Subject: Vehicle to carry racks between our packing hall and the stores

Hello,

Our packers lose hours each day pushing racks of cartons to the stores. We want a low driverless vehicle that finds its way by laser, drives under a rack, jacks it off the floor and carries it away. Please design the vehicle and one matching rack for each. We expect to buy 300 sets a year. It should be a middle-priced product: cost matters, but so does a long life.

The load is up to 200 kg including the rack, and its centre may lie 120 mm to either side. The rack needs at least 0.5 m² of flat deck, no higher than 450 mm when it stands on the floor. Vehicle and rack together must stay within 1,000 by 950 mm in plan and turn on the spot inside a 1.4 m circle. The rack's feet must travel at least 30 mm clear of the floor, and lifting may take six seconds.

Loaded, it must travel at 1 m/s, climb 5% ramps and cross 5 mm sills. Part of the route is a mezzanine, so vehicle and empty rack together may weigh no more than 160 kg. It has to work an eight-hour shift and charge itself at a dock, which we will build to suit.

The halls are dry, with cardboard dust. People walk the same aisles, so it must meet ISO 3691-4. Staff need to give it jobs at its side and to stop it by hand from beside or behind. If it dies in an aisle, one person must be able to push it away without lifting gear.

Regards,
Head of internal logistics

# The design

**What the load and the route ask**

I take 120 kg for the vehicle, so 320 kg laden, or 3,140 N. A 5% ramp with 2% rolling resistance takes 0.07 × 3,140 = 220 N. An off-centre load adds a moment of 1,962 N × 0.12 m = 235 N m to the lift.

**Turning with the rack on**

1. *Two driven wheels on one axis, under the lift's centre.* The rack then turns within 18 mm of its own middle. Its farthest corner is 445 mm ahead and 410 mm out, which sweeps a circle of 1.21 m. A steered drive wheel in the nose with fixed rear wheels 280 mm behind the centre would put that corner 725 mm ahead of the turning point: 1.67 m, too much.

2. *Wheels of 160 mm, 500 mm apart.* At 120 rpm they give 1.0 m/s. The ramp needs 110 N × 0.08 m = 8.8 N m at each. A 200 W servo motor with a 25:1 planetary gearbox gives 14 N m continuously and 42 N m at peak. The gearbox reaches into the wheel's dish, which brings its bearings close to the tread.

**Keeping the wheels on the floor, empty and laden**

3. *Rockers, no springs.* Each drive wheel sits at one end of a milled aluminium arm and a front caster at the other. The pivot is 120 mm ahead of the axle and 160 mm behind the caster's swivel. The pivots take 280/400 of a central load and the wheels 160/280 of that, so two fifths of the weight, about 1,260 N laden. Springs set to that force would lift the empty vehicle, which weighs only 1,180 N, off its casters.

4. *Travel of 10 mm at the wheel each way*, or 4.8°, between rubber buffers. The foot of a 5% ramp changes the slope by 2.9°.

5. *Stub axle of 25 mm in C45.* The wheel's 628 N acts 67 mm outside the pivot box and the caster's 471 N acts 30.5 mm outside it. That makes 56 N m, or 37 N/mm² in the axle, and up to half more with the load to one side. The outer bush carries about 1.2 kN, or 3.2 N/mm², so PTFE-lined bushes can run dry. Both boxes are reamed on one line after welding, which sets the wheels parallel.

**Lifting level**

6. *Two ball screws, one motor, a gear train.* A motor on each screw would need an extra drive, and one stopping alone would tilt the plate and jam its guides. A belt between the screws would be cheaper, but ball screws run back and the brake is on the motor: a broken belt would drop one side. The central pinion drives each screw through an idler. All three shaft gears have 35 teeth, so both screws turn at the pinion's speed.

7. *Force and speed.* Load and platform weigh about 2.1 kN. The motor's 0.64 N m × 20 gives 12.8 N m, enough for about 12 kN after losses, and the drive is set to 6 kN, with 12 kN as a peak. With a 5 mm lead the plate rises at 12.5 mm/s.

8. *Guides at two levels.* Four columns run in bushings in the lift's head. The beams below run on four fixed posts. With the lift raised, the two levels are only 79 mm apart, so 235 N m becomes 3.0 kN, or about 750 N on each of four bushings. Lowered, the levels are 139 mm apart.

9. *Stroke of 60 mm.* The pads pass 20 mm below the rack and then carry it 40 mm up.

**Seeing out, and being stopped**

10. *One scanner behind a slot round the nose.* Its plane is 194 mm above the floor. The slot leaves about 240° free, apart from the rack's uprights. Three studs level the scanner.

11. *Contact strips* at nose, rear and under the lift plate's rim, with three stop buttons, work through a two-channel safety relay. One button is at the right rear corner and one on each side, 104 mm ahead of the axle: as far behind it, a rack strut would half hide them. Reverse speed is held to 0.3 m/s.

**A chassis and covers for 300 a year**

12. *Laser-cut S235, 2.5 to 5 mm, with tabs and slots.* The frame stands by itself for welding, so the jig stays simple. Threads for the covers are drilled from one jig afterwards, because welding moves the plates.

13. *Covers of 1.5 mm steel sheet.* The sides are flat, and nose and rear are rolled. Slots at the screws take up what the rolls leave over. Moulded shells would need a large tool for each end.

14. *Machined where the lift needs it.* The lift's base is milled with all gear and bearing seats in one set-up. The tyre is moulded onto its hub, which needs only a small mould.

**A rack that the vehicle fits into**

15. *Slotted aluminium profile, 30 mm, under a 6 mm plywood deck.* About 13 m of it weighs 14.5 kg. With skids and deck the rack comes to roughly 22 kg, which leaves about 178 kg for goods. The top rail is 116 mm above the deck and alone would let lower cartons slide out, so a second rail lies on the deck's edge all round. Welded steel would need a jig and a coat. The skids stand 760 mm apart, and the vehicle is 640 mm wide over its stop buttons.

**Bought parts**

- Motors with brake and encoder, gearboxes, ball screws, bearings, ball bushings, casters
- Battery of 48 V and 20 Ah, drives, converter, contactors, controller, safety relay
- Scanner, sonars, touch panel, buttons, contact strips, rack fittings

**Cables**

- The harness runs outside the lift bay. The lift motor's leads leave the bay through a grommet.
- Leads to the arms hang free round their first bend, so the arms can swing.
- Each brake has its own lead from the safety relay. The key switch can release both wheel brakes directly.

**Assembly and service**

1. Plug the frame together, weld, ream, drill, tap and coat it.
2. Fit the stub axles, precharge unit, wake-up diode and shunt regulator.
3. Build the lift on the bench and lower it through the top frame as one unit.
4. Slide on the drive units, then fit caster carriers, wheels and casters.
5. Fit the other electrics and the scanner, then nose and rear covers.
6. Slide in the battery from the rear and close its door.
7. Fit side panels, top cover and lift plate. Tighten the plate with the lift down, so that it does not force the columns.
8. With the side panel off, a wheel comes off sideways in place. Grease nipples are reached through the left side wall.

**Check against the brief**

- *200 kg, 120 mm off centre:* not shown yet; bushings, columns and posts have to be worked out for the forces above, then proof-loaded at 300 kg.
- *Deck:* met, 0.60 m² between the rails, at 404 mm.
- *Plan size and turning:* met, 874 by 822 mm over the rack's feet, and 1.21 m.
- *Feet clear, lifting time:* the time is met, 4.8 s plus ramps. The feet clear a level floor by 40 mm, but at the foot of a 5% ramp the floor rises 21 mm under the front ones and the rack only 10 mm. That leaves 29 mm, a miss: the lift must stop at least 2 mm higher.
- *1 m/s and 5% ramp:* met by calculation.
- *5 mm sill:* two casters need about 540 N and rolling 60 N, against 750 N of grip at a friction of 0.6; to be tested.
- *Mass:* the parts add up to about 153 kg with rack and light cartons, 7 kg under the limit before cables and safety scanners. The vehicle's share is nearer 130 kg than the 120 kg taken above, which would raise the laden weight by about 3%; to be weighed.
- *Eight hours:* 960 Wh at 110 W, an estimate still to be measured, lasts 8.7 h to empty, but only 7 h to the 20% at which it goes to the dock. So it is met only with about ten minutes of charging at 15 A during the shift, and longer once the safety scanners are in. Docking is to be tested.
- *ISO 3691-4:* not met yet. The scanner has no safety rating. The vehicle stops from 1 m/s in 0.33 m, far more than the 14 mm bumper can give, and from 0.3 m/s in reverse in 30 mm, against a rear band of 4 mm. It needs safety scanners at nose and rear, with fields as wide as the rack, at more cost and power. Battery and dock sensor must make room for the rear one; a much lower speed among people would miss the 1 m/s.
- *Stopping by hand:* met, with a button on each side, 42 mm clear of the nearest strut, and one at the right rear corner. The side ones are 188 mm above the floor and about 90 mm in from the rack's edge, so staff must stoop to reach them; the buyer has yet to say whether that will do.
- *Jobs at its side:* met, on the left only; the screen is 212 mm above the floor, so staff must crouch, which also has to be put to the buyer.
- *Dead vehicle:* the key releases the brakes. Without any power, jack screws behind the side panels lift the drive wheels. Rolling takes about 60 N plus gearbox drag; to be tested, also with a rack on, which leaves only 70 mm for taking the panels off.
- *Dust:* the screws have wipers, the bushings seals and the gears a closed pan; to be tested.
- *Cost:* not costed; to be priced for 300 sets a year before release.
- *Long life:* not shown; the life of screws, bushings, gears, tyres and battery has to be worked out from the daily lifts and distance, which the buyer must give.

Other weak spots:

- The body rests on pivots 120 mm ahead of the axle, so goods placed far forward unload the rear casters. Braking could then tip it forward, most of all down a ramp: before release, the foremost safe place for the load's centre and its greatest height have to be worked out for the hardest stop, and both marked on the deck.
- The deck overhangs the rear struts by about 300 mm, so its rails and strut joints have to be worked out for goods at the rear edge.

The model that follows does not yet have the safety scanners, the higher stop of the lift or the marks on the deck, and all three hold up its release.

design.py (build123d, millimetres) builds the pieces and their assembly, and ends with product, the parts list, where each made piece names the folder of its shop programs. Its other words: bodies: what moves as one, the first standing still; joins: how the copies of a body hold; joints: a tree, each at 0 in the pose drawn; stops: copies that meet at the end of a range; couples: gears, screws, belts and cables; rolls: how it runs on the floor; cables: drawn only; order: each copy with the way it comes from, and how far; show: about six seconds of the product at work; along: threaded on before the wire is fixed; carries: the load of its use; yearly: how many are made in a year; spec: the ratings, loads, sizes and flows of such a product; drives: what moves each axis; tools: tool points with their payload. Part 1 of 4:

FILE: design.py
"""Jacking AGV with laser navigation, lift raised under its rack. x forward, y left, z up; the origin is on the floor between the wheels."""
import functools
import math

from build123d import *


# ---------------------------------------------------------------- body
LENGTH, WIDTH, HEIGHT, CLEARANCE = 850, 620, 330, 30
NOSE, REAR = 1, -1
END_R, CORNER_R = {NOSE: 650, REAR: 900}, 80
SKIN, SEAM_X, SEAM_GAP, BOND = 1.5, 275, 1, 0.1
SKIN_TOP = HEIGHT - SKIN
SIDE_Y = WIDTH / 2 - SKIN
CORNER_Y = WIDTH / 2 - CORNER_R
END_X = {end: end * (LENGTH / 2 - r) for end, r in END_R.items()}  # the centres of the end arcs and of the corners
CORNER_X = {end: END_X[end] + end * math.sqrt((r - CORNER_R) ** 2 - CORNER_Y**2) for end, r in END_R.items()}
END_ANGLE = {end: math.asin(CORNER_Y / (r - CORNER_R)) for end, r in END_R.items()}
SLOT_Z, SLOT_X = (185, 218), (172, 188)  # scanner slot; its rear end slants
BAND_Z, BAND_T, BUMPER_T, BUMPER_ANGLE, BUMPER_GAP = (47, 87), 4, 14, 27, 5  # the bumper starts so many degrees into the corner
TRIM_H, TRIM_START = 9, 295
NOTCH_W, NOTCH_Z = 180, 62
DOCK_Z, DOCK_W = (97, 112), (66, 54)
DOOR_ANGLE, DOOR_Z, DOOR_GAP, DOOR_SCREW_Y, DOOR_SCREW_Z = 15.6, (150, 310), 0.8, 29, 267
JAMB_T, JAMB_LAP, JAMB_REBATE, JAMB_ANGLE, TONGUE_W, DOOR_HOLE = 2, 10, 6, 16.2, 90, 8.4
REAR_SONAR, FRONT_SONAR, SONAR_HOLE = (202, 123), (68, 150), 18.3  # y and z
CUP_D, CUP_DEPTH, CUP_WALL, CUP_FLANGE = 28, 7, 2, 32  # the wells in which the rear sonars lie
REAR_BUTTON, BUTTON_HOLE = (275, 275), 22.3  # the hole of IEC 60947-5-1
BEZEL, BEZEL_T, BEZEL_Z, SCREEN = (246, 130), 1.5, 212, (149, 86)
PANEL_BUTTONS = [(-104, -24), (104, 20), (-104, 20)]  # stop, reset and key switch, seen from outside; the stop button lies between the rack's struts
RIGHT_STOP = (104, 188)  # x and z of the right side's stop button, opposite the left one
SCREEN_HOLES = [(x, y) for x in (-78, 78) for y in (-47, 47)]
EYE_ENDS, EYE_H = [(304, 281), (170, 240)], 9  # the light strip falls round the corner: y and z of its ends
EYE_WINDOW, EYE_BOSS_X, EYE_BOARD_Z, LIGHT_BOARD, BUMPER_LEAD_Y, BUMPER_SLEEVE = 6.4, 38, -8, (96, 18), 120, 4
REAR_SCREWS = (42, 137, 221, 314)
SIDE_SCREWS = [(-262, 42), (-262, 191), (262, 42), (262, 172), (-92, 302), (92, 302)]
CHIN_SCREWS, BROW_SCREWS, END_SCREW_X = (42, 119, 172), (237, 302), 288
COVER_HOLE, COVER_SLOT = 5.5, (7.5, 5)  # under the screw heads: holes in flat covers, slots in rolled ones

# ---------------------------------------------------------------- chassis
BASE_T, WALL_T, FRAME_T, DECK_T = 5, 3, 4, 2.5
BASE_TOP, FRAME_Z = CLEARANCE + BASE_T, SKIN_TOP - FRAME_T
EDGE = -SKIN - 2  # the frame's plates end 2 inside the covers
TAB_W, TAB_PLAY, TAB_SHORT = 16, 0.25, 0.5  # every plate of the frame is located by tabs in slots, so that it stands by itself for welding
WALL_TABS, BULKHEAD_TABS, BRIDGE_TABS, DECK_TABS, SLOT_WALL_TABS = (-160, -72, 72), (-110, 110), (-90, 90), (-120, 120), (-50, 50)
CORNER_TABS = (128, 280)  # the heights at which the bulkheads interlock with the side walls
BAY_X, BAY_Y = 208, 152
CASTER_X, CASTER_Y, CASTER_H, CASTER_D, CASTER_TRAIL = 280, 180, 100, 75, 25
CASTER_HOLES = [(x, y) for x in (-30, 30) for y in (-40, 40)]
BRIDGE_W, BRIDGE_L, BRIDGE_T, FRONT_BRIDGE_L, BRIDGE_EAR = 168, 500, 4, 380, 20
BRIDGE_TOP = CASTER_H + BRIDGE_T
GUIDE_T, STOP_T, BRACKET_T, CONTACT_T, PAN_T = 2, 3, 4, 8, 1
PILLAR_W, LUG_W, LUG_H, LUG_X = 42, 24, 34, 92
REAR_DECK_Z, WING_X = 153, (200, 160)
TOP_RIM, TOP_SCREW_IN = 26, 14
MOTOR_WINDOW, GROMMET_AT, GROMMET_HOLE, GREASE_HOLE = (96, 172), (-25, 255), 28, (30, 120)
BATTERY, BATTERY_GUIDE_X, GUIDE_HOLES_X = (155, 440, 98), -290, (-45, 45)
BATTERY_Z, BATTERY_FRONT = REAR_DECK_Z + DECK_T, -BAY_X - WALL_T
GUIDE_Y, GUIDE_FOOT, STOP_HOLES = BATTERY[1] / 2 + 1, 20, [(-20, -72), (-20, 72)]
CONTACT_X, CONTACT_Y, CONTACT_HOLES, HOLDER_X, HOLDER_T, HOLDER_HOLES_Y = -391, 40, [(7, -12), (7, 12)], -384, 15, 76
TERMINAL_AT, SADDLE_AT = (7, 0), (-64, 154)
BRACKET_Z, BRACKET_HOLES_Y, BRACKET_HOLE_Z, SCANNER_X = 132, 20, 76, 388
SHELF_Z, SHELF, LEVEL_PLATE, SCANNER_SINK = 116, (50, 104), (56, 100), 9  # the scanner stands on a plate that three studs level
LEVEL_STUDS = [(378, -42), (406, -42), (406, 42)]
UNIT_X, UNIT_Z, UNIT_HOLES = (-115, 65), 250, [(-65, 0), (65, 0)]  # servo drives and converter on the side walls
SWITCHGEAR_Y, SWITCHGEAR_Z, SWITCHGEAR_HOLES = (-114, -38, 38, 114), 290, [(-30, 0), (30, 0)]  # breaker, main contactor, fuse block, charge contactor
MODULE_X, MODULE_Z = -155, (125, 67)  # precharge unit, shunt regulator and wake-up diode, low on the side walls
UPPER_DECK_TOP = SLOT_Z[1] + DECK_T
CONTROLLER_AT, CONTROLLER_HOLES = (302, 20), [(x, y) for x in (-45, 45) for y in (-92, 92)]
RELAY_AT, RELAY_HOLES = (284, 165), [(-50, 0), (50, 0)]
SPEAKER_AT, SPEAKER_HOLES = (264, 245), [(-31, 0), (31, 0)]
GYRO_AT, GYRO_HOLES = (378, 50), [(0, -25), (0, 25)]
AERIALS = [(226, -50), (226, 90)]
IO_PLUGS = {"J1": (-42, 14), "J2": (-22, 32), "J3": (2, 32), "J4": (24, 32), "J5": (30, -32), "J6": (14, -32), "J7": (-9, -32), "J8": (-30, -32), "J9": (-42, -12)}
IO_AT, IO_BOARD, IO_HOLES, BOARD_T, STANDOFF_H = (280, -150), (100, 80), [(x, y) for x in (-45, 45) for y in (-35, 35)], 1.6, 10

# ---------------------------------------------------------------- drive units
TRACK, WHEEL_D, WHEEL_W, TYRE_T, WHEEL_SEAT = 500, 160, 44, 8, 20
AXLE_Z = WHEEL_D / 2
HUB_D, HUB_DISH, HUB_WEB, HUB_BOSS = WHEEL_D - 2 * TYRE_T, 126, 10, (44, 34)
MOTOR_FRAME, MOTOR_PCD, MOTOR_RPM, WHEEL_RATIO, LIFT_RATIO = 60, 70, 3000, 25, 20
# Each swing arm is a rocker: the drive wheel at one end, a front caster at the other. The drive wheels so carry two fifths of the weight, laden or empty, on any floor.
ARM_T, ARM_Y, ARM_H, ARM_BORE, PIVOT_X, PIVOT_Z, PIVOT_BOSS = 25, 213.5, 90, 70, 120, 65, 50
GEARBOX_HOLES, GEARBOX_FLANGE_Z = [(x, y) for x in (-40, 40) for y in (-20, 20)], 23
PIVOT_BOX, BOX_X, BOX_Y = (80, 2 * (PIVOT_Z - BASE_TOP), 5, 10), (96, CASTER_X - BRIDGE_W / 2), 183  # rectangular tube: width, height, wall, corner; its ends; its outer face
PIN_D, PIN_SPIGOT, PIN_COLLAR, PIN_PLAY, PRESS, PLAY = 25, 20, (34, 3), 0.03, 0.03, 0.05
BUSH_D, BUSH_L, BUSH_FLANGE = 28, 15, (35, 1.5)  # wrapped bush with a PTFE lining, ISO 3547: it runs dry
SLEEVE_D, SLEEVE_L, SLEEVE_COLLAR = 35, 50, 40
PIN_REACH, END_FLOAT = SLEEVE_L / 2 + BUSH_FLANGE[1], 0.2  # the washer seats on the pin, not on the bush
PIN_SHOULDER, PIN_END = BOX_Y - PIVOT_BOX[0] + PIVOT_BOX[2] - ARM_Y, PIN_REACH + END_FLOAT  # from the arm's middle
WHEEL_TRAVEL = 10
WHEEL_KEYWAY, GEAR_KEYWAY = (6, 12.8), (5, 9.3)  # DIN 6885: width, and reach from the axis
SWING = round(math.degrees(math.asin(WHEEL_TRAVEL / PIVOT_X)), 1)
BUFFER, DROOP_X, BUMP_X = (20, 10), -92, 162
TAIL_Z, NECK_Z = (round(BASE_TOP + BUFFER[1] + abs(x - PIVOT_X) * WHEEL_TRAVEL / PIVOT_X - 0.6) for x in (DROOP_X, BUMP_X))  # the arm's underside over its buffers
TAIL_X, TAIL_H, JACK_X, JACK_L = -126, 20, -112, 70
CARRIER_T, CARRIER_HEEL, CARRIER_SCREWS, ARM_NOSE = 10, (190, 32), (201, 229), (246, 28)  # heel: its rear end and width; nose: its end and height
CARRIER_TOP = CASTER_H + CARRIER_T

# ---------------------------------------------------------------- lift
STROKE, SCREW_X, SCREW_LEAD, JOURNAL_D = 60, 150, 5, 15
MODULE, GEAR_TEETH, IDLER_TEETH, BACKLASH, GEAR_W, GEAR_HUB, GEAR_BORE = 2, 35, 40, 0.1, 18, (28, 25), 14
IDLER_X, GEAR_Z = MODULE * (GEAR_TEETH + IDLER_TEETH) / 2, 47
BED_Z, BED_T, BED_SIZE, BED_WAIST, BED_FLOOR, BED_POCKET = 72, 25, (380, 184), 100, 8, 66
BEARING_D, BEARING_W, THRUST_SEAT, IDLER_BEARING = 35, 11, 20, (12, 28, 8)  # 7202 and 6202; 6001
THRUST_Z = BED_Z + BED_T - THRUST_SEAT
IDLER_SEAT, TOP_SEAT = IDLER_BEARING[1] - 0.02, BEARING_D + 0.02  # N7; G7, in which the top bearing floats, so that only the lower pair locates the screw
TOP_LEDGE, TOP_FLOAT = 1.7, 0.3  # the shoulder under the top bearing, and the gap between them
CAP_D, CAP_T, CAP_PCD, THRUST_SHOULDER, CAP_COLLAR = 60, 8, 48, 29, 35
IDLER_PILOT = (IDLER_BEARING[0] - 0.02, BED_T - 0.5)
LIFT_GEARBOX_PCD, LIFT_GEARBOX_PILOT, LIFT_GEARBOX_L = 52, 40, 80
# The beams run on the four posts, 79 below the bushings in which the columns run: a load that lies to one side is held as a couple between the two.
POST_D, POST_SEAT, POST_Y, SEAT_PLAY, ROD_THREAD = 20, 8, 62, 0.02, 20
POSTS = [(x, y) for x in (SCREW_X, -SCREW_X) for y in (-POST_Y, POST_Y)]
FEET = [(x, y) for x in (-174, 174) for y in (-76, 76)]
NIPPLES = [(x, 35) for x in (-95, 95)]  # over the idlers' teeth, which carry the grease to all four meshes
PAN_W, PAN_Z, PAN_TAB, PAN_HOLES = 96, 38, (75, 130, 68), [(x, y) for x in (-105, 105) for y in (-60, 60)]
HEAD_Z, HEAD_T, HEAD_SIZE, HEAD_WINDOW = 300, 15, (364, 280), (150, 100)
COLUMN_D, COLUMN_Y, COLUMN_SEAT, BUSHING_D, BUSHING_PCD = 20, 110, 5, 32, 43
COLUMNS = [(x, y) for x in (SCREW_X, -SCREW_X) for y in (-COLUMN_Y, COLUMN_Y)]
BEAM_Z, BEAM_T, BEAM_L, BEAM_W, NUT_D, NUT_PCD = 216, 20, 264, (62, 36), 36, 47
NUT_HOLES = [(NUT_PCD / 2 * math.cos(math.radians(a)), NUT_PCD / 2 * math.sin(math.radians(a))) for a in (45, 90, 135, 225, 270, 315)]  # DIN 69051 flange
PLATE, PLATE_R, PLATE_T, PLATE_Z, PAD, PAD_Y = (700, 480), 40, 10, 395, (640, 70, 3), 175
PLATE_HOLE, PLATE_RECESS = 10, (20, 3.5)  # the columns find their own places in these holes; their screws are tightened with the lift down
PINCH_STRIP = (15, 2.5)  # width and height; it lies on the top cover, under the plate's rim
PINCH_LEAD = ((PLATE[0] - PINCH_STRIP[0]) / 2, 120)
COLUMN_Z = BEAM_Z + BEAM_T - COLUMN_SEAT
LIMIT_Z = (BEAM_Z - STROKE, BEAM_Z + BEAM_T)  # each sensor switches as the beam's leading edge reaches its axis
NUT_FLANGE_T, OVERTRAVEL = 10, 2
CAP_HEIGHT = BEAM_Z - NUT_FLANGE_T - STROKE - OVERTRAVEL - BED_Z - BED_T  # the nuts land on the caps before the plate meets the top cover

# ---------------------------------------------------------------- rack
RACK_L, RACK_W, RACK_X, PROFILE, RACK_LIFTED = 850, 820, 18, 30, 40
RACK_DECK_Z, RACK_TOP, SKID_Z, CAP_H = PLATE_Z + PLATE_T + PAD[2], 590, 102, 2
SKID_TOP = SKID_Z + 2 * PROFILE
RACK_POST_X, RACK_POST_Y = (RACK_L - PROFILE) / 2, (RACK_W - PROFILE) / 2
STRUT_X, RACK_FEET_X = (-109, 156), (-385, 395)
SLOT_W, LIP_T, SLOT_INNER, CORE_HOLE, RAIL_THREAD = 8.2, 2.2, 16.5, 6.8, 22  # slot 8 profile, core for M8
RACK_BOARD_T, GUSSET, GUSSET_HOLE, KEYHOLE = 6, 35, 21, 7
CARTON, CARTONS, SHEET = (365, 265, 112), [(-45, -160), (-35, 225)], (250, 330, 4)

PITCH = {3: 0.5, 4: 0.7, 5: 0.8, 6: 1, 8: 1.25, 10: 1.5}
CLEAR = {3: 3.4, 4: 4.5, 5: 5.5, 6: 6.6, 8: 9, 10: 11}
NUT_HOLE = {4: 5.4, 5: 6.4, 8: 10.5}  # for self-clinching nuts M4 and M5, and the pilot of a DIN 929 weld nut M8
CUT, KEEP = Mode.SUBTRACT, Mode.INTERSECT
LOW = (Align.CENTER, Align.CENTER, Align.MIN)
X, Y, Z = Vector(1, 0, 0), Vector(0, 1, 0), Vector(0, 0, 1)
SIDES = (1, -1)  # left and right, or front and rear


# ================================================================ features
def at(point, z=Z, x=None):
    """The place whose z axis points along z."""
    return Location(Plane(point, x_dir=x if x is not None else (X if abs(Vector(z).X) < 0.5 else Z.cross(Vector(z))), z_dir=z))


def moved(points, dx=0, dy=0):
    return [(x + dx, y + dy) for x, y in points]


def circle_of(pcd, count=4, start=45, centre=(0, 0)):
    turns = [math.radians(start + 360 * k / count) for k in range(count)]
    return moved([(pcd / 2 * math.cos(a), pcd / 2 * math.sin(a)) for a in turns], *centre)


def disc(d, z0, z1, points=((0, 0),), mode=Mode.ADD):
    with Locations(*[(x, y, min(z0, z1)) for x, y in points]):
        Cylinder(d / 2, abs(z1 - z0), align=LOW, mode=mode)


def block(w, h, z0, z1, points=((0, 0),), r=0, mode=Mode.ADD):
    with BuildSketch(Plane.XY.offset(min(z0, z1))) as sketch:
        with Locations(*points):
            RectangleRounded(w, h, r) if r else Rectangle(w, h)
    extrude(sketch.sketch, abs(z1 - z0), dir=Z, mode=mode)


def cross_holes(d, places, depth=12):
    with Locations(*places):
        Cylinder(d / 2, depth, mode=CUT)


def blind_thread(d, mouth, depth, points=((0, 0),)):
    """A tapped hole from the face at z = mouth, drilled three pitches deeper; depth is negative downward."""
    disc(d, mouth, mouth + depth, points, CUT)
    disc(round(d - PITCH[d] + 0.01, 1), mouth, mouth + depth + math.copysign(3 * PITCH[d], depth), points, CUT)


def lead_in(builder, rims, size=0.5):
    """Chamfers the round edges given as (diameter, z)."""
    rounds = builder.edges().filter_by(GeomType.CIRCLE)
    chamfer([e for e in rounds if any(abs(2 * e.radius - d) < 0.005 and abs(e.arc_center.Z - z) < 0.005 for d, z in rims)], size)


def rounded(points):
    """A polygon of (x, y) and (x, y, corner radius)."""
    with BuildSketch() as sketch:
        Polygon(*[p[:2] for p in points], align=None)
        for x, y, r in (p for p in points if len(p) == 3):
            fillet(sketch.vertices().sort_by_distance((x, y, 0))[0], r)
    return sketch.sketch


def mirrored(half):
    """The points of a polygon's upper half, and their images below the x axis."""
    return [*half, *[(p[0], -p[1], *p[2:]) for p in half[::-1]]]


def folded(path, t):
    """The section of a sheet bent at right angles along path, its middle line; the inside radius is one thickness."""
    ways = [(Vector(b) - Vector(a)).normalized() for a, b in zip(path, path[1:])]
    left, right = [], []
    for k, point in enumerate(path):
        a, b = ways[max(k - 1, 0)], ways[min(k, len(ways) - 1)]
        turn = a.cross(b).Z
        shift = Z.cross(a + b if turn else a) * (t / 2)
        for side, sign in ((left, 1), (right, -1)):
            p = Vector(point) + shift * sign
            side.append((p.X, p.Y, t if turn * sign > 0 else 2 * t) if turn else (p.X, p.Y))
    return rounded(right + left[::-1])


@functools.cache
def plan(out=0):
    """The body's outline, grown by out."""
    y = WIDTH / 2 + out
    with BuildSketch() as sketch:
        with BuildLine():
            for s in SIDES:
                r = END_R[s] + out
                tx, ty = END_X[s] + s * r * math.cos(END_ANGLE[s]), s * r * math.sin(END_ANGLE[s])
                RadiusArc((CORNER_X[s], -s * y), (tx, -ty), -(CORNER_R + out))
                RadiusArc((tx, -ty), (tx, ty), -r)
                RadiusArc((tx, ty), (CORNER_X[s], s * y), -(CORNER_R + out))
                Line((CORNER_X[s], s * y), (CORNER_X[-s], s * y))
        make_face()
    return sketch.sketch


def hoop(inner, outer, z0, z1, region):
    """A wall that follows the body's outline between two offsets, inside the polygon region."""
    with BuildSketch(Plane.XY.offset(z0)) as sketch:
        add(plan(outer))
        add(plan(inner), mode=CUT)
        add(rounded(region), mode=KEEP)
    return sketch.sketch, z1 - z0


def beyond(x):
    """The region from x out to the nearer end."""
    return mirrored([(x, WIDTH), (math.copysign(LENGTH, x), WIDTH)])


def sector(angle, inset=0):
    """The region of the rear arc within angle of the middle."""
    apex = END_X[REAR] - inset / math.sin(math.radians(angle))
    return mirrored([(x, (apex - x) * math.tan(math.radians(angle))) for x in (CORNER_X[REAR], -LENGTH)])


def on_end(end, y, z, out=0):
    """The place on the nose (end = 1) or the rear (-1) at y and z, its z axis square to the skin."""
    if abs(y) <= END_R[end] * math.sin(END_ANGLE[end]):
        centre, r = Vector(END_X[end], 0, z), END_R[end]
    else:
        centre, r = Vector(CORNER_X[end], math.copysign(CORNER_Y, y), z), CORNER_R
    sine = (y - centre.Y) / r
    normal = Vector(end * math.sqrt(1 - sine**2), sine, 0)
    return at(centre + normal * (r + out), normal, Z.cross(normal))


def on_side(side, x, z, y=WIDTH / 2):
    """The place on the left (side = 1) or right face at x and z, with its own y upward."""
    return at((x, side * y, z), Y * side, X * -side)


# ================================================================ covers
def eye_ends():
    return [on_end(NOSE, -y, z) for y, z in EYE_ENDS]


def eye_place():
    """The middle of the right light strip's chord: x falls along it, z points outward."""
    a, b = (p.position for p in eye_ends())
    return at((a + b) / 2, (b - a).cross(Z).normalized(), (b - a).normalized())


def eye_region(extra):
    """The plan region of the right light strip, longer by extra at both ends."""
    corners = [(p * Pos(s * extra, 0, depth)).position for p, s, depths in zip(eye_ends(), (-1, 1), ((-30, 60), (60, -30))) for depth in depths]
    return [(p.X, p.Y) for p in corners]


@functools.cache
def eye_strip(inner, outer, height, extra):
    with BuildPart() as strip:
        extrude(*hoop(inner, outer, SLOT_Z[1], HEIGHT, eye_region(extra)), dir=Z)
        with Locations(eye_place()):
            Box(WIDTH, height, WIDTH, mode=KEEP)
    return strip.part


def side_panel_blank():
    """A side panel with x as on the vehicle, y its height above the floor."""
    x = SEAM_X - SEAM_GAP / 2
    with BuildSketch() as sketch:
        add(rounded([(-x, CLEARANCE), (x, CLEARANCE), (x, SLOT_Z[0]), (SLOT_X[0], SLOT_Z[0], 1), (SLOT_X[1], SLOT_Z[1], 2), (x, SLOT_Z[1]), (x, SKIN_TOP), (-x, SKIN_TOP)]))
        with Locations(*SIDE_SCREWS):
            Circle(COVER_HOLE / 2, mode=CUT)
    return sketch.sketch


def panel_openings(centre, t):
    block(*SCREEN, 0, t, [centre], 2, CUT)
    disc(CLEAR[3], 0, t, moved(SCREEN_HOLES, *centre), CUT)


def make_right_panel():
    with BuildPart() as panel:
        extrude(side_panel_blank(), SKIN, dir=Z)
        disc(BUTTON_HOLE, 0, SKIN, [RIGHT_STOP], CUT)
    return panel.part


def make_left_panel():
    with BuildPart() as panel:
        extrude(side_panel_blank(), SKIN, dir=Z)
        panel_openings((0, BEZEL_Z), SKIN)
        disc(BUTTON_HOLE, 0, SKIN, [(-x, BEZEL_Z + y) for x, y in PANEL_BUTTONS], CUT)
    return panel.part


def make_bezel():
    with BuildPart() as bezel:
        block(*BEZEL, 0, BEZEL_T, r=10)
        panel_openings((0, 0), BEZEL_T)
        disc(BUTTON_HOLE, 0, BEZEL_T, PANEL_BUTTONS, CUT)
    return bezel.part


def screw_slots(x, heights):
    """Slots through both ends of a rolled cover, which take up what the rolls leave over or short."""
    with BuildSketch(Plane.XZ) as slots:
        with Locations(*[(x, z) for z in heights]):
            SlotOverall(*COVER_SLOT)
    extrude(slots.sketch, WIDTH, both=True, mode=CUT)


def make_lower_nose():
    with BuildPart() as cover:
        extrude(*hoop(-SKIN, 0, CLEARANCE, SLOT_Z[0], beyond(SEAM_X + SEAM_GAP / 2)), dir=Z)
        screw_slots(END_SCREW_X, CHIN_SCREWS)
        cross_holes(SONAR_HOLE, [on_end(NOSE, s * FRONT_SONAR[0], FRONT_SONAR[1]) for s in SIDES])
        cross_holes(8, [on_end(NOSE, BUMPER_LEAD_Y, sum(BAND_Z) / 2)])  # the bumper's lead
    return cover.part


def make_upper_nose():
    tie = on_end(NOSE, -END_R[NOSE] * math.sin(END_ANGLE[NOSE]), HEIGHT) * Box(3, HEIGHT, 10)  # holds the window in the rolls
    window = eye_strip(-2 * SKIN, SKIN, EYE_WINDOW, -4) - tie
    with BuildPart() as cover:
        extrude(*hoop(-SKIN, 0, SLOT_Z[1], SKIN_TOP, beyond(SEAM_X + SEAM_GAP / 2)), dir=Z)
        screw_slots(END_SCREW_X, BROW_SCREWS)
        add([*window.solids(), *window.mirror(Plane.XZ).solids()], mode=CUT)
    return cover.part


def through_rear(points):
    """Cuts the outline of (y, z) points through the rear."""
    extrude(Plane.YZ.offset(CORNER_X[REAR]) * rounded(points), LENGTH / 4, dir=-X, mode=CUT)


def charging_notch():
    extrude(rounded(sector(math.degrees(math.asin(NOTCH_W / 2 / END_R[REAR])))), NOTCH_Z, dir=Z, mode=CUT)


def make_rear_cover():
    with BuildPart() as cover:
        extrude(*hoop(-SKIN, 0, CLEARANCE, SKIN_TOP, beyond(-SEAM_X - SEAM_GAP / 2)), dir=Z)
        extrude(*hoop(-2 * SKIN, SKIN, *DOOR_Z, sector(DOOR_ANGLE)), dir=Z, mode=CUT)
        charging_notch()
        through_rear([(s * w / 2, z) for s, way in ((1, 1), (-1, -1)) for w, z in list(zip(DOCK_W, DOCK_Z))[::way]])
        screw_slots(-END_SCREW_X, REAR_SCREWS)
        cross_holes(CUP_D, [on_end(REAR, s * REAR_SONAR[0], REAR_SONAR[1]) for s in SIDES])
        cross_holes(8, [on_end(REAR, BUMPER_LEAD_Y, sum(BAND_Z) / 2)])  # the rear band's lead
        cross_holes(BUTTON_HOLE, [on_end(REAR, s * REAR_BUTTON[0], REAR_BUTTON[1]) for s in SIDES])
    return cover.part


def make_sonar_cup():
    """Bonded behind its hole in the rear cover; z = 0 is the cover's face."""
    floor, flange = -CUP_DEPTH - CUP_WALL, -SKIN - 0.2
    with BuildPart() as cup:
        revolved([(SONAR_HOLE, floor), (CUP_FLANGE, floor), (CUP_FLANGE, flange), (CUP_D - 0.4, flange), (CUP_D - 0.4, 0), (CUP_D - 2.4, 0), (CUP_D - 4, -CUP_DEPTH), (SONAR_HOLE, -CUP_DEPTH)])
    return cup.part


def door_screws(out=0):
    return [on_end(REAR, s * DOOR_SCREW_Y, DOOR_SCREW_Z, out) for s in SIDES]


def make_door():
    """Its screws are captive: as they are undone, they draw it out of its rebate."""
    with BuildPart() as door:
        extrude(*hoop(-SKIN, 0, DOOR_Z[0] + DOOR_GAP, DOOR_Z[1] - DOOR_GAP, sector(DOOR_ANGLE, DOOR_GAP)), dir=Z)
        cross_holes(DOOR_HOLE, door_screws())
    return door.part


def make_door_jamb():
    """Spot-welded behind the opening: a rebate for the door, and a tongue for its screws."""
    inner = -SKIN - JAMB_T
    with BuildPart() as jamb:
        extrude(*hoop(inner, -SKIN, DOOR_Z[0] - JAMB_LAP, DOOR_Z[1] + JAMB_LAP, sector(JAMB_ANGLE)), dir=Z)
        extrude(*hoop(2 * inner, 0, DOOR_Z[0] + JAMB_REBATE / 2, DOOR_Z[1] - JAMB_REBATE, sector(DOOR_ANGLE, JAMB_REBATE)), dir=Z, mode=CUT)
        extrude(*hoop(inner, -SKIN, DOOR_SCREW_Z - 11, DOOR_Z[1], mirrored([(0, TONGUE_W / 2), (-LENGTH, TONGUE_W / 2)])), dir=Z)
        cross_holes(NUT_HOLE[8], door_screws())
    return jamb.part


def top_screws():
    ends = [on_end(e, s * 140, 0, -TOP_SCREW_IN).position for e in SIDES for s in SIDES]
    return [(x, s * (WIDTH / 2 - TOP_SCREW_IN)) for x in (-215, 0, 215) for s in SIDES] + [(p.X, p.Y) for p in ends]


def make_top_cover():
    with BuildPart() as cover:
        extrude(plan(), SKIN, dir=Z)
        disc(COLUMN_D + 6, 0, SKIN, COLUMNS, CUT)
        disc(COVER_HOLE, 0, SKIN, top_screws(), CUT)
        disc(8, 0, SKIN, [PINCH_LEAD], CUT)
    return cover.part


def make_rear_trim():
    with BuildPart() as trim:
        extrude(*hoop(BOND, BOND + SKIN, HEIGHT - TRIM_H, HEIGHT, beyond(-TRIM_START)), dir=Z)
    return trim.part


def lead_sleeve(end):
    """Lines the cover's hole for the lead of a contact strip."""
    with Locations(on_end(end, BUMPER_LEAD_Y, sum(BAND_Z) / 2, -BUMPER_SLEEVE)):
        Cylinder(3.5, BUMPER_SLEEVE + 2, align=LOW)


def make_rear_band():
    """Flat contact strip, bought made to measure: it stops the vehicle when it backs into something."""
    with BuildPart() as band:
        extrude(*hoop(BOND, BOND + BAND_T, *BAND_Z, beyond(-SEAM_X - SEAM_GAP / 2)), dir=Z)
        charging_notch()
        lead_sleeve(REAR)
    return band.part


def corner_ray(degrees):
    """From outside to the centre of the nose's left corner, so many degrees after the corner's start."""
    a = math.radians(degrees)
    return [(CORNER_X[NOSE] + LENGTH / 4 * math.sin(a), CORNER_Y + LENGTH / 4 * math.cos(a)), (CORNER_X[NOSE], CORNER_Y)]


def make_side_band():
    """The left one, about its own mid-height; turned over, it is the right one."""
    h, x = (BAND_Z[1] - BAND_Z[0]) / 2, SEAM_GAP / 2 - SEAM_X
    with BuildPart() as band:
        extrude(*hoop(BOND, BOND + BAND_T, -h, h, [*corner_ray(BUMPER_ANGLE - BUMPER_GAP), (x, CORNER_Y), (x, WIDTH)]), dir=Z)
    return band.part


def make_bumper():
    """Safety edge, bought curved to the nose."""
    with BuildPart() as bumper:
        extrude(*hoop(BOND, BUMPER_T, *BAND_Z, mirrored([(LENGTH, WIDTH), *corner_ray(BUMPER_ANGLE)])), dir=Z)
        outer = [e for e in bumper.edges().filter_by(GeomType.CIRCLE) if min(abs(e.radius - r - BUMPER_T) for r in (END_R[NOSE], CORNER_R)) < 0.01]
        fillet(outer, BUMPER_T / 2)
        lead_sleeve(NOSE)
    return bumper.part


def make_right_lens():
    strip = eye_strip(BOND, 3.2, EYE_H, 0)
    spots = [eye_place() * Pos(s * EYE_BOSS_X, 0, EYE_BOARD_Z) for s in SIDES]
    with BuildPart() as lens:
        with Locations(*spots):  # bosses for the light board
            Cylinder(3, 40, align=LOW)
        extrude(plan(1), HEIGHT, dir=Z, mode=KEEP)
        add(strip)
        with Locations(*spots):
            Cylinder(1.15, 10, align=LOW, mode=CUT)
    return lens.part


def make_left_lens():
    right = make_right_lens()
    with BuildPart() as lens:
        add(right)
        mirror(about=Plane.XZ, mode=Mode.REPLACE)
    return lens.part


def make_light_board():
    with BuildPart() as board:
        block(*LIGHT_BOARD, 0, BOARD_T)
        disc(3.2, 0, BOARD_T, [(s * EYE_BOSS_X, 0) for s in SIDES], CUT)
    return board.part


def make_io_board():
    with BuildPart() as board:
        block(*IO_BOARD, 0, BOARD_T)
        disc(3.2, 0, BOARD_T, IO_HOLES, CUT)
    return board.part


# ================================================================ chassis
CASTERS = [(e * CASTER_X, s * y) for e, y in zip(SIDES, (ARM_Y, CASTER_Y)) for s in SIDES]  # the front ones stand under the swing arms
DROOPS, BUMPS = ([(x, s * ARM_Y) for s in SIDES] for x in (DROOP_X, BUMP_X))
WALL_Y, BULKHEAD_X, PILLAR_Y, BRIDGE_LEG = BAY_Y + WALL_T / 2, BAY_X + WALL_T / 2, SIDE_Y - FRAME_T, (BRIDGE_W - BRIDGE_T) / 2
HOLDER_HOLES = [(HOLDER_X, s * HOLDER_HOLES_Y) for s in SIDES]
GUIDE_HOLES = [(BATTERY_GUIDE_X + dx, s * (GUIDE_Y + GUIDE_FOOT)) for s in SIDES for dx in GUIDE_HOLES_X]
BATTERY_REAR = BATTERY_FRONT - BATTERY[0]
DECK_UNITS = [(CONTROLLER_AT, CONTROLLER_HOLES), (RELAY_AT, RELAY_HOLES), (SPEAKER_AT, SPEAKER_HOLES), (GYRO_AT, GYRO_HOLES)]
DECK_HOLES = [p for centre, holes in DECK_UNITS for p in moved(holes, *centre)]


def tabs(t, spots, edge, into):
    """Adds tabs at x = spots to the edge at y = edge of a plate t thick; into: the thickness of the plate that they enter, negative toward -y."""
    reach = into - math.copysign(TAB_SHORT, into)
    block(TAB_W, abs(reach), 0, t, [(x, edge + reach / 2) for x in spots])


def slots(t, wall, points, along_x=True):
    """Cuts the slots for the tabs of a wall in a plate t thick."""
    size = (TAB_W + TAB_PLAY, wall + TAB_PLAY)
    block(*(size if along_x else size[::-1]), 0, t, points, mode=CUT)


def notches(t, spots):
    """Cuts the notches for the pillars' tabs at x = spots in both edges of a plate t thick."""
    block(TAB_W + TAB_PLAY, 2 * FRAME_T, 0, t, [(x, s * SIDE_Y) for x in spots for s in SIDES], mode=CUT)


def make_base_plate():
    well = [(64, 180, 16), (64, 220, 4), (80, 220, 6), (80, WIDTH, 6)]
    with BuildPart() as base:
        extrude(plan(EDGE), BASE_T, dir=Z)
        disc(148, 0, BASE_T, CASTERS, CUT)
        block(44, 20, 0, BASE_T, [(CARRIER_SCREWS[0] + 12, s * ARM_Y) for s in SIDES], 8, CUT)  # for the key
        for s in SIDES:  # wells for wheel and swing arm, open to the side so that a wheel slides off in place
            extrude(rounded([(x, s * y, r) for x, y, r in well] + [(-x, s * y, r) for x, y, r in well[::-1]]), BASE_T, dir=Z, mode=CUT)
        block(50, NOTCH_W, 0, BASE_T, [(-LENGTH / 2, 0)], 4, CUT)
        block(110, 150, 0, BASE_T, [(s * CASTER_X, 0) for s in SIDES], 20, CUT)
        disc(CLEAR[8], 0, BASE_T, FEET, CUT)
        disc(6, 0, BASE_T, DROOPS + BUMPS, CUT)
        disc(5, 0, BASE_T, HOLDER_HOLES, CUT)
        seat = BAY_Y + WALL_T + (TAB_PLAY - BASE_T) / 2  # these slots are as wide as the plate is thick; the bulkheads hold the walls against their outer sides
        block(TAB_W + TAB_PLAY, BASE_T, 0, BASE_T, [(x, s * seat) for x in WALL_TABS for s in SIDES], mode=CUT)
        slots(BASE_T, BRIDGE_T, [(e * (CASTER_X - BRIDGE_LEG), y) for e in SIDES for y in BRIDGE_TABS], False)
        notches(BASE_T, (-SEAM_X, SEAM_X))
    return base.part


def bridge_channel(length):
    """Adds a channel that stands on z = 0, with its tabs under the leg toward -x, which faces the lift."""
    top = BRIDGE_TOP - BASE_TOP
    extrude(Plane.XZ * folded([(-BRIDGE_LEG, 0), (-BRIDGE_LEG, top - BRIDGE_T / 2), (BRIDGE_LEG, top - BRIDGE_T / 2), (BRIDGE_LEG, 0)], BRIDGE_T), length / 2, both=True)
    block(BRIDGE_T, TAB_W, TAB_SHORT - BASE_T, 0, [(-BRIDGE_LEG, y) for y in BRIDGE_TABS])
    block(80, 150, 0, top, r=20, mode=CUT)
    cross_holes(4, [at((BRIDGE_LEG, s * BRACKET_HOLES_Y, BRACKET_HOLE_Z - BASE_TOP), X) for s in SIDES])


def make_caster_bridge():
    with BuildPart() as bridge:
        bridge_channel(BRIDGE_L)
        disc(NUT_HOLE[8], 0, BRIDGE_TOP - BASE_TOP, [p for s in SIDES for p in moved(CASTER_HOLES, 0, s * CASTER_Y)], CUT)
    return bridge.part


def make_front_bridge():
    """Ties the two pivot boxes together; its ends are cut away for the front casters."""
    with BuildPart() as bridge:
        bridge_channel(FRONT_BRIDGE_L)
        block(BRIDGE_W, BAY_Y, 0, BRIDGE_TOP, [(BRIDGE_EAR, s * (BAY_Y + WALL_T + 1 + BAY_Y / 2)) for s in SIDES], 4, CUT)
    return bridge.part


def make_pivot_box():
    """A rectangular tube along z; the pin lies along x and comes from +x. Both holes are reamed in line after welding."""
    w, h, wall, r = PIVOT_BOX
    length, pin = BOX_X[1] - BOX_X[0], (0, PIVOT_X - sum(BOX_X) / 2)
    with BuildPart() as box:
        block(w, h, -length / 2, length / 2, r=r)
        block(w - 2 * wall, h - 2 * wall, -length / 2, length / 2, r=r - wall, mode=CUT)
        cross_holes(PIN_D, [at((w / 2, *pin), X)], 4 * wall)
        cross_holes(PIN_SPIGOT, [at((-w / 2, *pin), X)], 4 * wall)
    return box.part


def make_side_wall():
    """x as on the vehicle, y the height above the floor."""
    foot, end, (w, lintel), box_top = BOX_X[1], BAY_X + WALL_T, MOTOR_WINDOW, BASE_TOP + PIVOT_BOX[1]
    half = [(w / 2, lintel, 20), (w / 2, BASE_TOP), (foot, BASE_TOP), (foot, BRIDGE_TOP), (end, BRIDGE_TOP), (end, FRAME_Z)]
    with BuildPart() as wall:
        extrude(rounded(half + [(-p[0], *p[1:]) for p in half[::-1]]), WALL_T, dir=Z)
        block(foot - BOX_X[0], PIVOT_BOX[1], 0, WALL_T, [((BOX_X[0] + foot) / 2, (BASE_TOP + box_top) / 2)], mode=CUT)
        tabs(WALL_T, WALL_TABS, BASE_TOP, -BASE_T)
        tabs(WALL_T, WALL_TABS, FRAME_Z, FRAME_T)
        block(2 * WALL_T, TAB_W + TAB_PLAY, 0, WALL_T, [(e * end, z) for e in SIDES for z in CORNER_TABS], mode=CUT)
        disc(NUT_HOLE[4], 0, WALL_T, [p for x in UNIT_X for p in moved(UNIT_HOLES, x, UNIT_Z)] + [p for z in MODULE_Z for p in moved(SWITCHGEAR_HOLES, MODULE_X, z)], CUT)
        disc(12, 0, WALL_T, [(SCREW_X, z) for z in LIMIT_Z], CUT)
        disc(GROMMET_HOLE, 0, WALL_T, [GROMMET_AT], CUT)
        disc(GREASE_HOLE[0], 0, WALL_T, [(x, GREASE_HOLE[1]) for x, _ in NIPPLES], CUT)
    return wall.part


def make_bulkhead():
    with BuildPart() as wall:
        block(2 * BAY_Y, FRAME_Z - BRIDGE_TOP, 0, WALL_T, [(0, (FRAME_Z + BRIDGE_TOP) / 2)])
        block(2 * (BAY_Y + WALL_T - TAB_SHORT), TAB_W, 0, WALL_T, [(0, z) for z in CORNER_TABS])
        tabs(WALL_T, BULKHEAD_TABS, FRAME_Z, FRAME_T)
        disc(NUT_HOLE[4], 0, WALL_T, [p for y in SWITCHGEAR_Y for p in moved(SWITCHGEAR_HOLES, y, SWITCHGEAR_Z)], CUT)
        block(80, 26, 0, WALL_T, [(s * 55, 130) for s in SIDES], 10, CUT)
        slots(WALL_T, DECK_T, [(y, z + DECK_T / 2) for y in DECK_TABS for z in (REAR_DECK_Z, SLOT_Z[0] - DECK_T, SLOT_Z[1])])
    return wall.part


def pillar(width, z0, z1, holes, below=0, above=0):
    """Adds a strip behind the covers, tapped M4 after welding; x from its middle, y the height above the floor. below, above: the plates that its tabs enter."""
    block(width, z1 - z0, 0, FRAME_T, [(0, (z0 + z1) / 2)])
    for edge, into in ((z0, -below), (z1, above)):
        if into:
            tabs(FRAME_T, [0], edge, into)
    disc(4, 0, FRAME_T, holes, CUT)


def make_rear_pillar():
    with BuildPart() as strip:
        pillar(PILLAR_W, BASE_TOP, FRAME_Z, [(SEAM_X - END_SCREW_X, z) for z in REAR_SCREWS] + [(x + SEAM_X, z) for x, z in SIDE_SCREWS if x < -BAY_X], BASE_T, FRAME_T)
        block(TAB_W + TAB_PLAY, FRAME_T, 0, FRAME_T, [(0, REAR_DECK_Z + FRAME_T / 2)], mode=CUT)  # the battery deck rests in it
    return strip.part


def make_lower_pillar():
    with BuildPart() as strip:
        pillar(PILLAR_W, BASE_TOP, SLOT_Z[0] - DECK_T, [(END_SCREW_X - SEAM_X, z) for z in CHIN_SCREWS] + [(x - SEAM_X, z) for x, z in SIDE_SCREWS if x > BAY_X], BASE_T, DECK_T)
    return strip.part


def make_upper_pillar():
    with BuildPart() as strip:
        pillar(PILLAR_W, UPPER_DECK_TOP, FRAME_Z, [(END_SCREW_X - SEAM_X, z) for z in BROW_SCREWS], DECK_T, FRAME_T)
    return strip.part


def make_panel_lug():
    with BuildPart() as strip:
        pillar(LUG_W, FRAME_Z - LUG_H, FRAME_Z, [(0, z) for x, z in SIDE_SCREWS if x == LUG_X], above=FRAME_T)
    return strip.part


def deck_tabs(end):
    """Adds a deck's tabs, which enter the bulkhead at that end."""
    block(WALL_T - TAB_SHORT, TAB_W, 0, DECK_T, [(end * (BULKHEAD_X + TAB_SHORT / 2), y) for y in DECK_TABS])


def front_deck():
    """Adds the plate that is the floor or the roof of the scanner's slot."""
    x, y = BAY_X + WALL_T, BAY_Y + WALL_T
    extrude(plan(EDGE), DECK_T, dir=Z)
    extrude(rounded(mirrored([(x, y), (WING_X[0], y), (WING_X[1], WIDTH / 2), (LENGTH, WIDTH / 2)])), DECK_T, dir=Z, mode=KEEP)
    deck_tabs(NOSE)
    notches(DECK_T, [SEAM_X])


def slot_wall_ends(side):
    return Vector(WING_X[0] + 7, side * (BAY_Y + WALL_T + 1), SLOT_Z[0]), Vector(WING_X[1] + 7, side * (SIDE_Y - 2), SLOT_Z[0])


def make_slot_floor():
    with BuildPart() as deck:
        front_deck()
        block(140, 62, 0, DECK_T, [(SCANNER_X + 39, 0)], 30, CUT)
        with Locations(*[at((a + b) / 2 + (b - a).normalized() * u, Z, (b - a).normalized()) for a, b in map(slot_wall_ends, SIDES) for u in SLOT_WALL_TABS]):
            Box(TAB_W + TAB_PLAY, WALL_T + TAB_PLAY, 2 * HEIGHT, mode=CUT)
    return deck.part


def make_slot_roof():
    with BuildPart() as deck:
        front_deck()
        disc(NUT_HOLE[4], 0, DECK_T, DECK_HOLES, CUT)
        disc(CLEAR[6], 0, DECK_T, AERIALS, CUT)
        disc(4.2, 0, DECK_T, moved(IO_HOLES, *IO_AT), CUT)
        disc(5, 0, DECK_T, [SPEAKER_AT, *circle_of(18, 6, 0, SPEAKER_AT), *circle_of(34, 10, 0, SPEAKER_AT)], CUT)
    return deck.part


def make_slot_wall():
    """y = 0 stands on the slot's floor."""
    (a, b), height = slot_wall_ends(1), SLOT_Z[1] - SLOT_Z[0]
    with BuildPart() as wall:
        block(round((b - a).length), height, 0, WALL_T, [(0, height / 2)])
        tabs(WALL_T, SLOT_WALL_TABS, 0, -DECK_T)
    return wall.part


def make_battery_deck():
    with BuildPart() as deck:
        extrude(plan(-SKIN - FRAME_T), DECK_T, dir=Z)
        extrude(rounded(beyond(BATTERY_FRONT)), DECK_T, dir=Z, mode=KEEP)
        deck_tabs(REAR)
        for s in SIDES:
            tabs(DECK_T, [-SEAM_X], s * PILLAR_Y, s * FRAME_T)
        block(100, 110, 0, DECK_T, [(BATTERY_GUIDE_X, y) for y in (-135, 0, 135)], 15, CUT)
        disc(NUT_HOLE[5], 0, DECK_T, GUIDE_HOLES + moved(STOP_HOLES, BATTERY_REAR), CUT)
    return deck.part


def make_top_frame():
    with BuildSketch() as ribs:
        with Locations(*[(s * (BAY_X + 1), 0) for s in SIDES]):
            Rectangle(24, WIDTH)
        with Locations(*[(0, s * (BAY_Y + 2)) for s in SIDES]):
            Rectangle(2 * BAY_X, 18)
    with BuildSketch() as openings:
        add(plan(-TOP_RIM))
        add(ribs.sketch, mode=CUT)
    with BuildPart() as frame:
        extrude(plan(EDGE), FRAME_T, dir=Z)
        extrude(openings.sketch, FRAME_T, dir=Z, mode=CUT)
        disc(4, 0, FRAME_T, top_screws(), CUT)
        slots(FRAME_T, WALL_T, [(x, s * WALL_Y) for x in WALL_TABS for s in SIDES])
        slots(FRAME_T, WALL_T, [(e * BULKHEAD_X, y) for e in SIDES for y in BULKHEAD_TABS], False)
        notches(FRAME_T, (-SEAM_X, -LUG_X, LUG_X, SEAM_X))
    return frame.part


def make_battery_guide():
    """A Z section along x: its foot points to +y, its lip lies over the battery."""
    t, top = GUIDE_T, BATTERY[2] + 1
    with BuildPart() as guide:
        extrude(Plane.YZ * folded([(GUIDE_FOOT + 9, t / 2), (t / 2, t / 2), (t / 2, top + t / 2), (-18, top + t / 2)], t), 65, both=True)
        disc(CLEAR[5], 0, t, [(x, GUIDE_FOOT) for x in GUIDE_HOLES_X], CUT)
    return guide.part


def make_battery_stop():
    t = STOP_T
    with BuildPart() as stop:
        extrude(Plane.XZ * folded([(-30, t / 2), (-t / 2, t / 2), (-t / 2, 30)], t), 84, both=True)
        with BuildSketch() as slots:  # it is pushed against the battery, then screwed tight
            with Locations(*STOP_HOLES):
                SlotOverall(CLEAR[5] + 4, CLEAR[5])
        extrude(slots.sketch, t, dir=Z, mode=CUT)
    return stop.part


SENSOR_HOLES = [(SCANNER_X - CASTER_X - BRIDGE_W / 2 + 8, s * 22) for s in SIDES]
SCANNER_HOLES = moved(SENSOR_HOLES, CASTER_X + BRIDGE_W / 2 - SCANNER_X)


def angle_bracket(top, width, holes, d):
    """Adds an angle whose origin is on top, over the face that lies on the bridge; top: its height above the floor."""
    t = BRACKET_T
    extrude(Plane.XZ * folded([(t / 2, BRACKET_HOLE_Z - top - 10), (t / 2, -t / 2), (SHELF[0], -t / 2)], t), width / 2, both=True)
    disc(d, 0, -t, holes, CUT)
    cross_holes(CLEAR[4], [at((0, s * BRACKET_HOLES_Y, BRACKET_HOLE_Z - top), X) for s in SIDES])


def make_sensor_bracket():
    """Carries the dock sensor."""
    with BuildPart() as bracket:
        angle_bracket(BRACKET_Z, 64, SENSOR_HOLES, CLEAR[4])
    return bracket.part


def make_scanner_bracket():
    """Its three tapped holes take the studs of the levelling plate."""
    with BuildPart() as bracket:
        angle_bracket(SHELF_Z, SHELF[1], moved(LEVEL_STUDS, -CASTER_X - BRIDGE_W / 2), 4)
    return bracket.part


def make_levelling_plate():
    """Countersunk screws centre the scanner on it. It is held between two nuts on each stud: a twelfth of a turn tilts the scan plane by 0.12 degrees."""
    with BuildPart() as plate:
        block(*LEVEL_PLATE, 0, BRACKET_T, [(-2, 0)], 4)
        disc(CLEAR[4], 0, BRACKET_T, moved(LEVEL_STUDS, -SCANNER_X), CUT)
        with Locations(*down(SCANNER_HOLES, 0)):
            CounterSinkHole(CLEAR[4] / 2, SCANNER_SINK / 2, counter_sink_angle=90)
    return plate.part


def make_contact_holder():
    with BuildPart() as holder:
        block(30, 172, 0, HOLDER_T, r=3)
        disc(CLEAR[5], 0, HOLDER_T, moved(HOLDER_HOLES, -HOLDER_X), CUT)
        disc(4, 0, HOLDER_T, [p for s in SIDES for p in moved(CONTACT_HOLES, CONTACT_X - HOLDER_X, s * CONTACT_Y)], CUT)
    return holder.part


def make_charging_contact():
    with BuildPart() as contact:
        block(32, 44, 0, CONTACT_T, r=3)
        disc(CLEAR[4], 0, CONTACT_T, CONTACT_HOLES, CUT)
        disc(5, 0, CONTACT_T, [TERMINAL_AT], CUT)
    return contact.part


# ================================================================ drive units
def make_swing_arm():
    """The axle is z, y points up and the pivot lies toward +x. Both faces are alike, so that it serves both sides."""
    h, boss, (nose, nose_h) = ARM_H / 2, PIVOT_Z - AXLE_Z - PIVOT_BOSS / 2, ARM_NOSE
    tail, neck, seat, heel = TAIL_Z - AXLE_Z, NECK_Z - AXLE_Z, CARRIER_TOP - AXLE_Z, CARRIER_HEEL[0] - 12
    top = [(TAIL_X, tail + TAIL_H, 3), (DROOP_X + 6, tail + TAIL_H, 12), (-34, h, 20), (38, h, 30), (PIVOT_X - 20, 20, 30), (PIVOT_X + 16, 20, 30), (heel, seat + nose_h, 20), (nose, seat + nose_h, 6)]
    underside = [(nose, seat, 2), (heel, seat, 10), (heel, neck, 3), (BUMP_X - 16, neck, 10), (PIVOT_X + 14, boss, 14), (PIVOT_X - 16, boss, 30), (66, 10 - h, 30), (34, -h, 30), (-34, -h, 20),
                 (DROOP_X + 20, tail, 12), (TAIL_X, tail, 3)]
    with BuildPart() as arm:
        extrude(rounded(underside[::-1] + top[::-1]), ARM_T / 2, both=True)
        disc(ARM_BORE, -ARM_T, ARM_T, mode=CUT)
        disc(SLEEVE_D, -ARM_T, ARM_T, [(PIVOT_X, PIVOT_Z - AXLE_Z)], CUT)
        lead_in(arm, [(d, s * ARM_T / 2) for d in (ARM_BORE, SLEEVE_D) for s in SIDES])
        disc(6, -ARM_T, ARM_T, GEARBOX_HOLES, CUT)
        cross_holes(10, [at((JACK_X, tail + TAIL_H / 2, 0), Y)], TAIL_H)
        cross_holes(8, [at((x, seat + nose_h / 2, 0), Y) for x in CARRIER_SCREWS], nose_h)
    return arm.part


def make_caster_carrier():
    """Screwed under the swing arm's nose; the origin is over the caster's swivel."""
    heel, w = CARRIER_HEEL[0] - CASTER_X, CARRIER_HEEL[1] / 2
    with BuildPart() as carrier:
        extrude(rounded(mirrored([(heel, w, 4), (-60, w, 10), (-42, 52, 8), (42, 52, 8)])), CARRIER_T, dir=Z)
        disc(8, 0, CARRIER_T, CASTER_HOLES, CUT)
        disc(CLEAR[8], 0, CARRIER_T, [(x - CASTER_X, 0) for x in CARRIER_SCREWS], CUT)
    return carrier.part


def make_pivot_pin():
    """A stub axle; z = 0 is the middle of the swing arm. A screw draws its shoulder tight against the inner wall of the pivot box."""
    d, spigot, end = PIN_D - PIN_PLAY, PIN_SPIGOT - PIN_PLAY, PIN_SHOULDER - PIVOT_BOX[2] + 0.5
    with BuildPart() as pin:
        disc(spigot, end, PIN_SHOULDER)
        disc(d, PIN_SHOULDER, PIN_END)
        disc(PIN_COLLAR[0], -PIN_REACH - PIN_COLLAR[1], -PIN_REACH)
        lead_in(pin, [(spigot, end), (d, PIN_SHOULDER), (d, PIN_END)])
        blind_thread(10, end, 20)
        blind_thread(10, PIN_END, -20)
    return pin.part

def make_pivot_sleeve():
    """Pressed into the swing arm up to its collar, it holds the two bushes far apart."""
    w, face, d = SLEEVE_L / 2, ARM_T / 2, SLEEVE_D + PRESS
    with BuildPart() as sleeve:
        revolved([(0, -w), (SLEEVE_COLLAR, -w), (SLEEVE_COLLAR, -face), (d, -face), (d, face), (SLEEVE_D - 0.4, face + 1), (SLEEVE_D - 0.4, w), (0, w)])
        disc(BUSH_D, -w, w, mode=CUT)
        lead_in(sleeve, [(BUSH_D, -w), (BUSH_D, w), (SLEEVE_COLLAR, -w)])
    return sleeve.part


def ring(bore, outside, height):
    with BuildPart() as part:
        disc(outside, 0, height)
        disc(bore, 0, height, mode=CUT)
    return part.part


def keyway(width, reach, z0, z1):
    block(reach, width, z0, z1, [(reach / 2, 0)], mode=CUT)


def make_wheel_hub():
    """The rim is knurled for the tyre, and drawn smooth."""
    w = WHEEL_W / 2
    with BuildPart() as hub:
        disc(HUB_D, -w, w)
        disc(HUB_BOSS[0], w, HUB_BOSS[1])
        disc(HUB_DISH, -w, HUB_WEB, mode=CUT)
        disc(WHEEL_SEAT, HUB_WEB, HUB_BOSS[1], mode=CUT)
        lead_in(hub, [(HUB_DISH, -w), HUB_BOSS, (WHEEL_SEAT, HUB_WEB)])
        keyway(*WHEEL_KEYWAY, HUB_WEB, HUB_BOSS[1])
    return hub.part


def make_tyre():
    with BuildPart() as tyre:
        disc(WHEEL_D, -WHEEL_W / 2, WHEEL_W / 2)
        fillet(tyre.edges().filter_by(GeomType.CIRCLE), 4)
        disc(HUB_D, -WHEEL_W, WHEEL_W, mode=CUT)
    return tyre.part


# ================================================================ lift
SCREWS = [(s * SCREW_X, 0) for s in SIDES]
IDLERS = [(s * IDLER_X, 0) for s in SIDES]
CAP_HOLES = [p for centre in SCREWS for p in circle_of(CAP_PCD, centre=centre)]
BUSHING_HOLES, RUNNER_HOLES = ([p for centre in centres for p in circle_of(BUSHING_PCD, centre=centre)] for centres in (COLUMNS, POSTS))
RUNNERS = [(0, s * POST_Y) for s in SIDES]  # the beam's own bushings
POST_SOCKET, POST_L = POST_D + SEAT_PLAY, HEAD_Z - BED_Z - BED_T + 2 * POST_SEAT


def waisted(length, width, waist, x0, x1, r):
    quarter = [(x0, waist / 2, 12), (x1, width / 2, 12), (length / 2, width / 2, r)]
    return rounded(mirrored([(-x, y, r) for x, y, r in quarter[::-1]] + quarter))
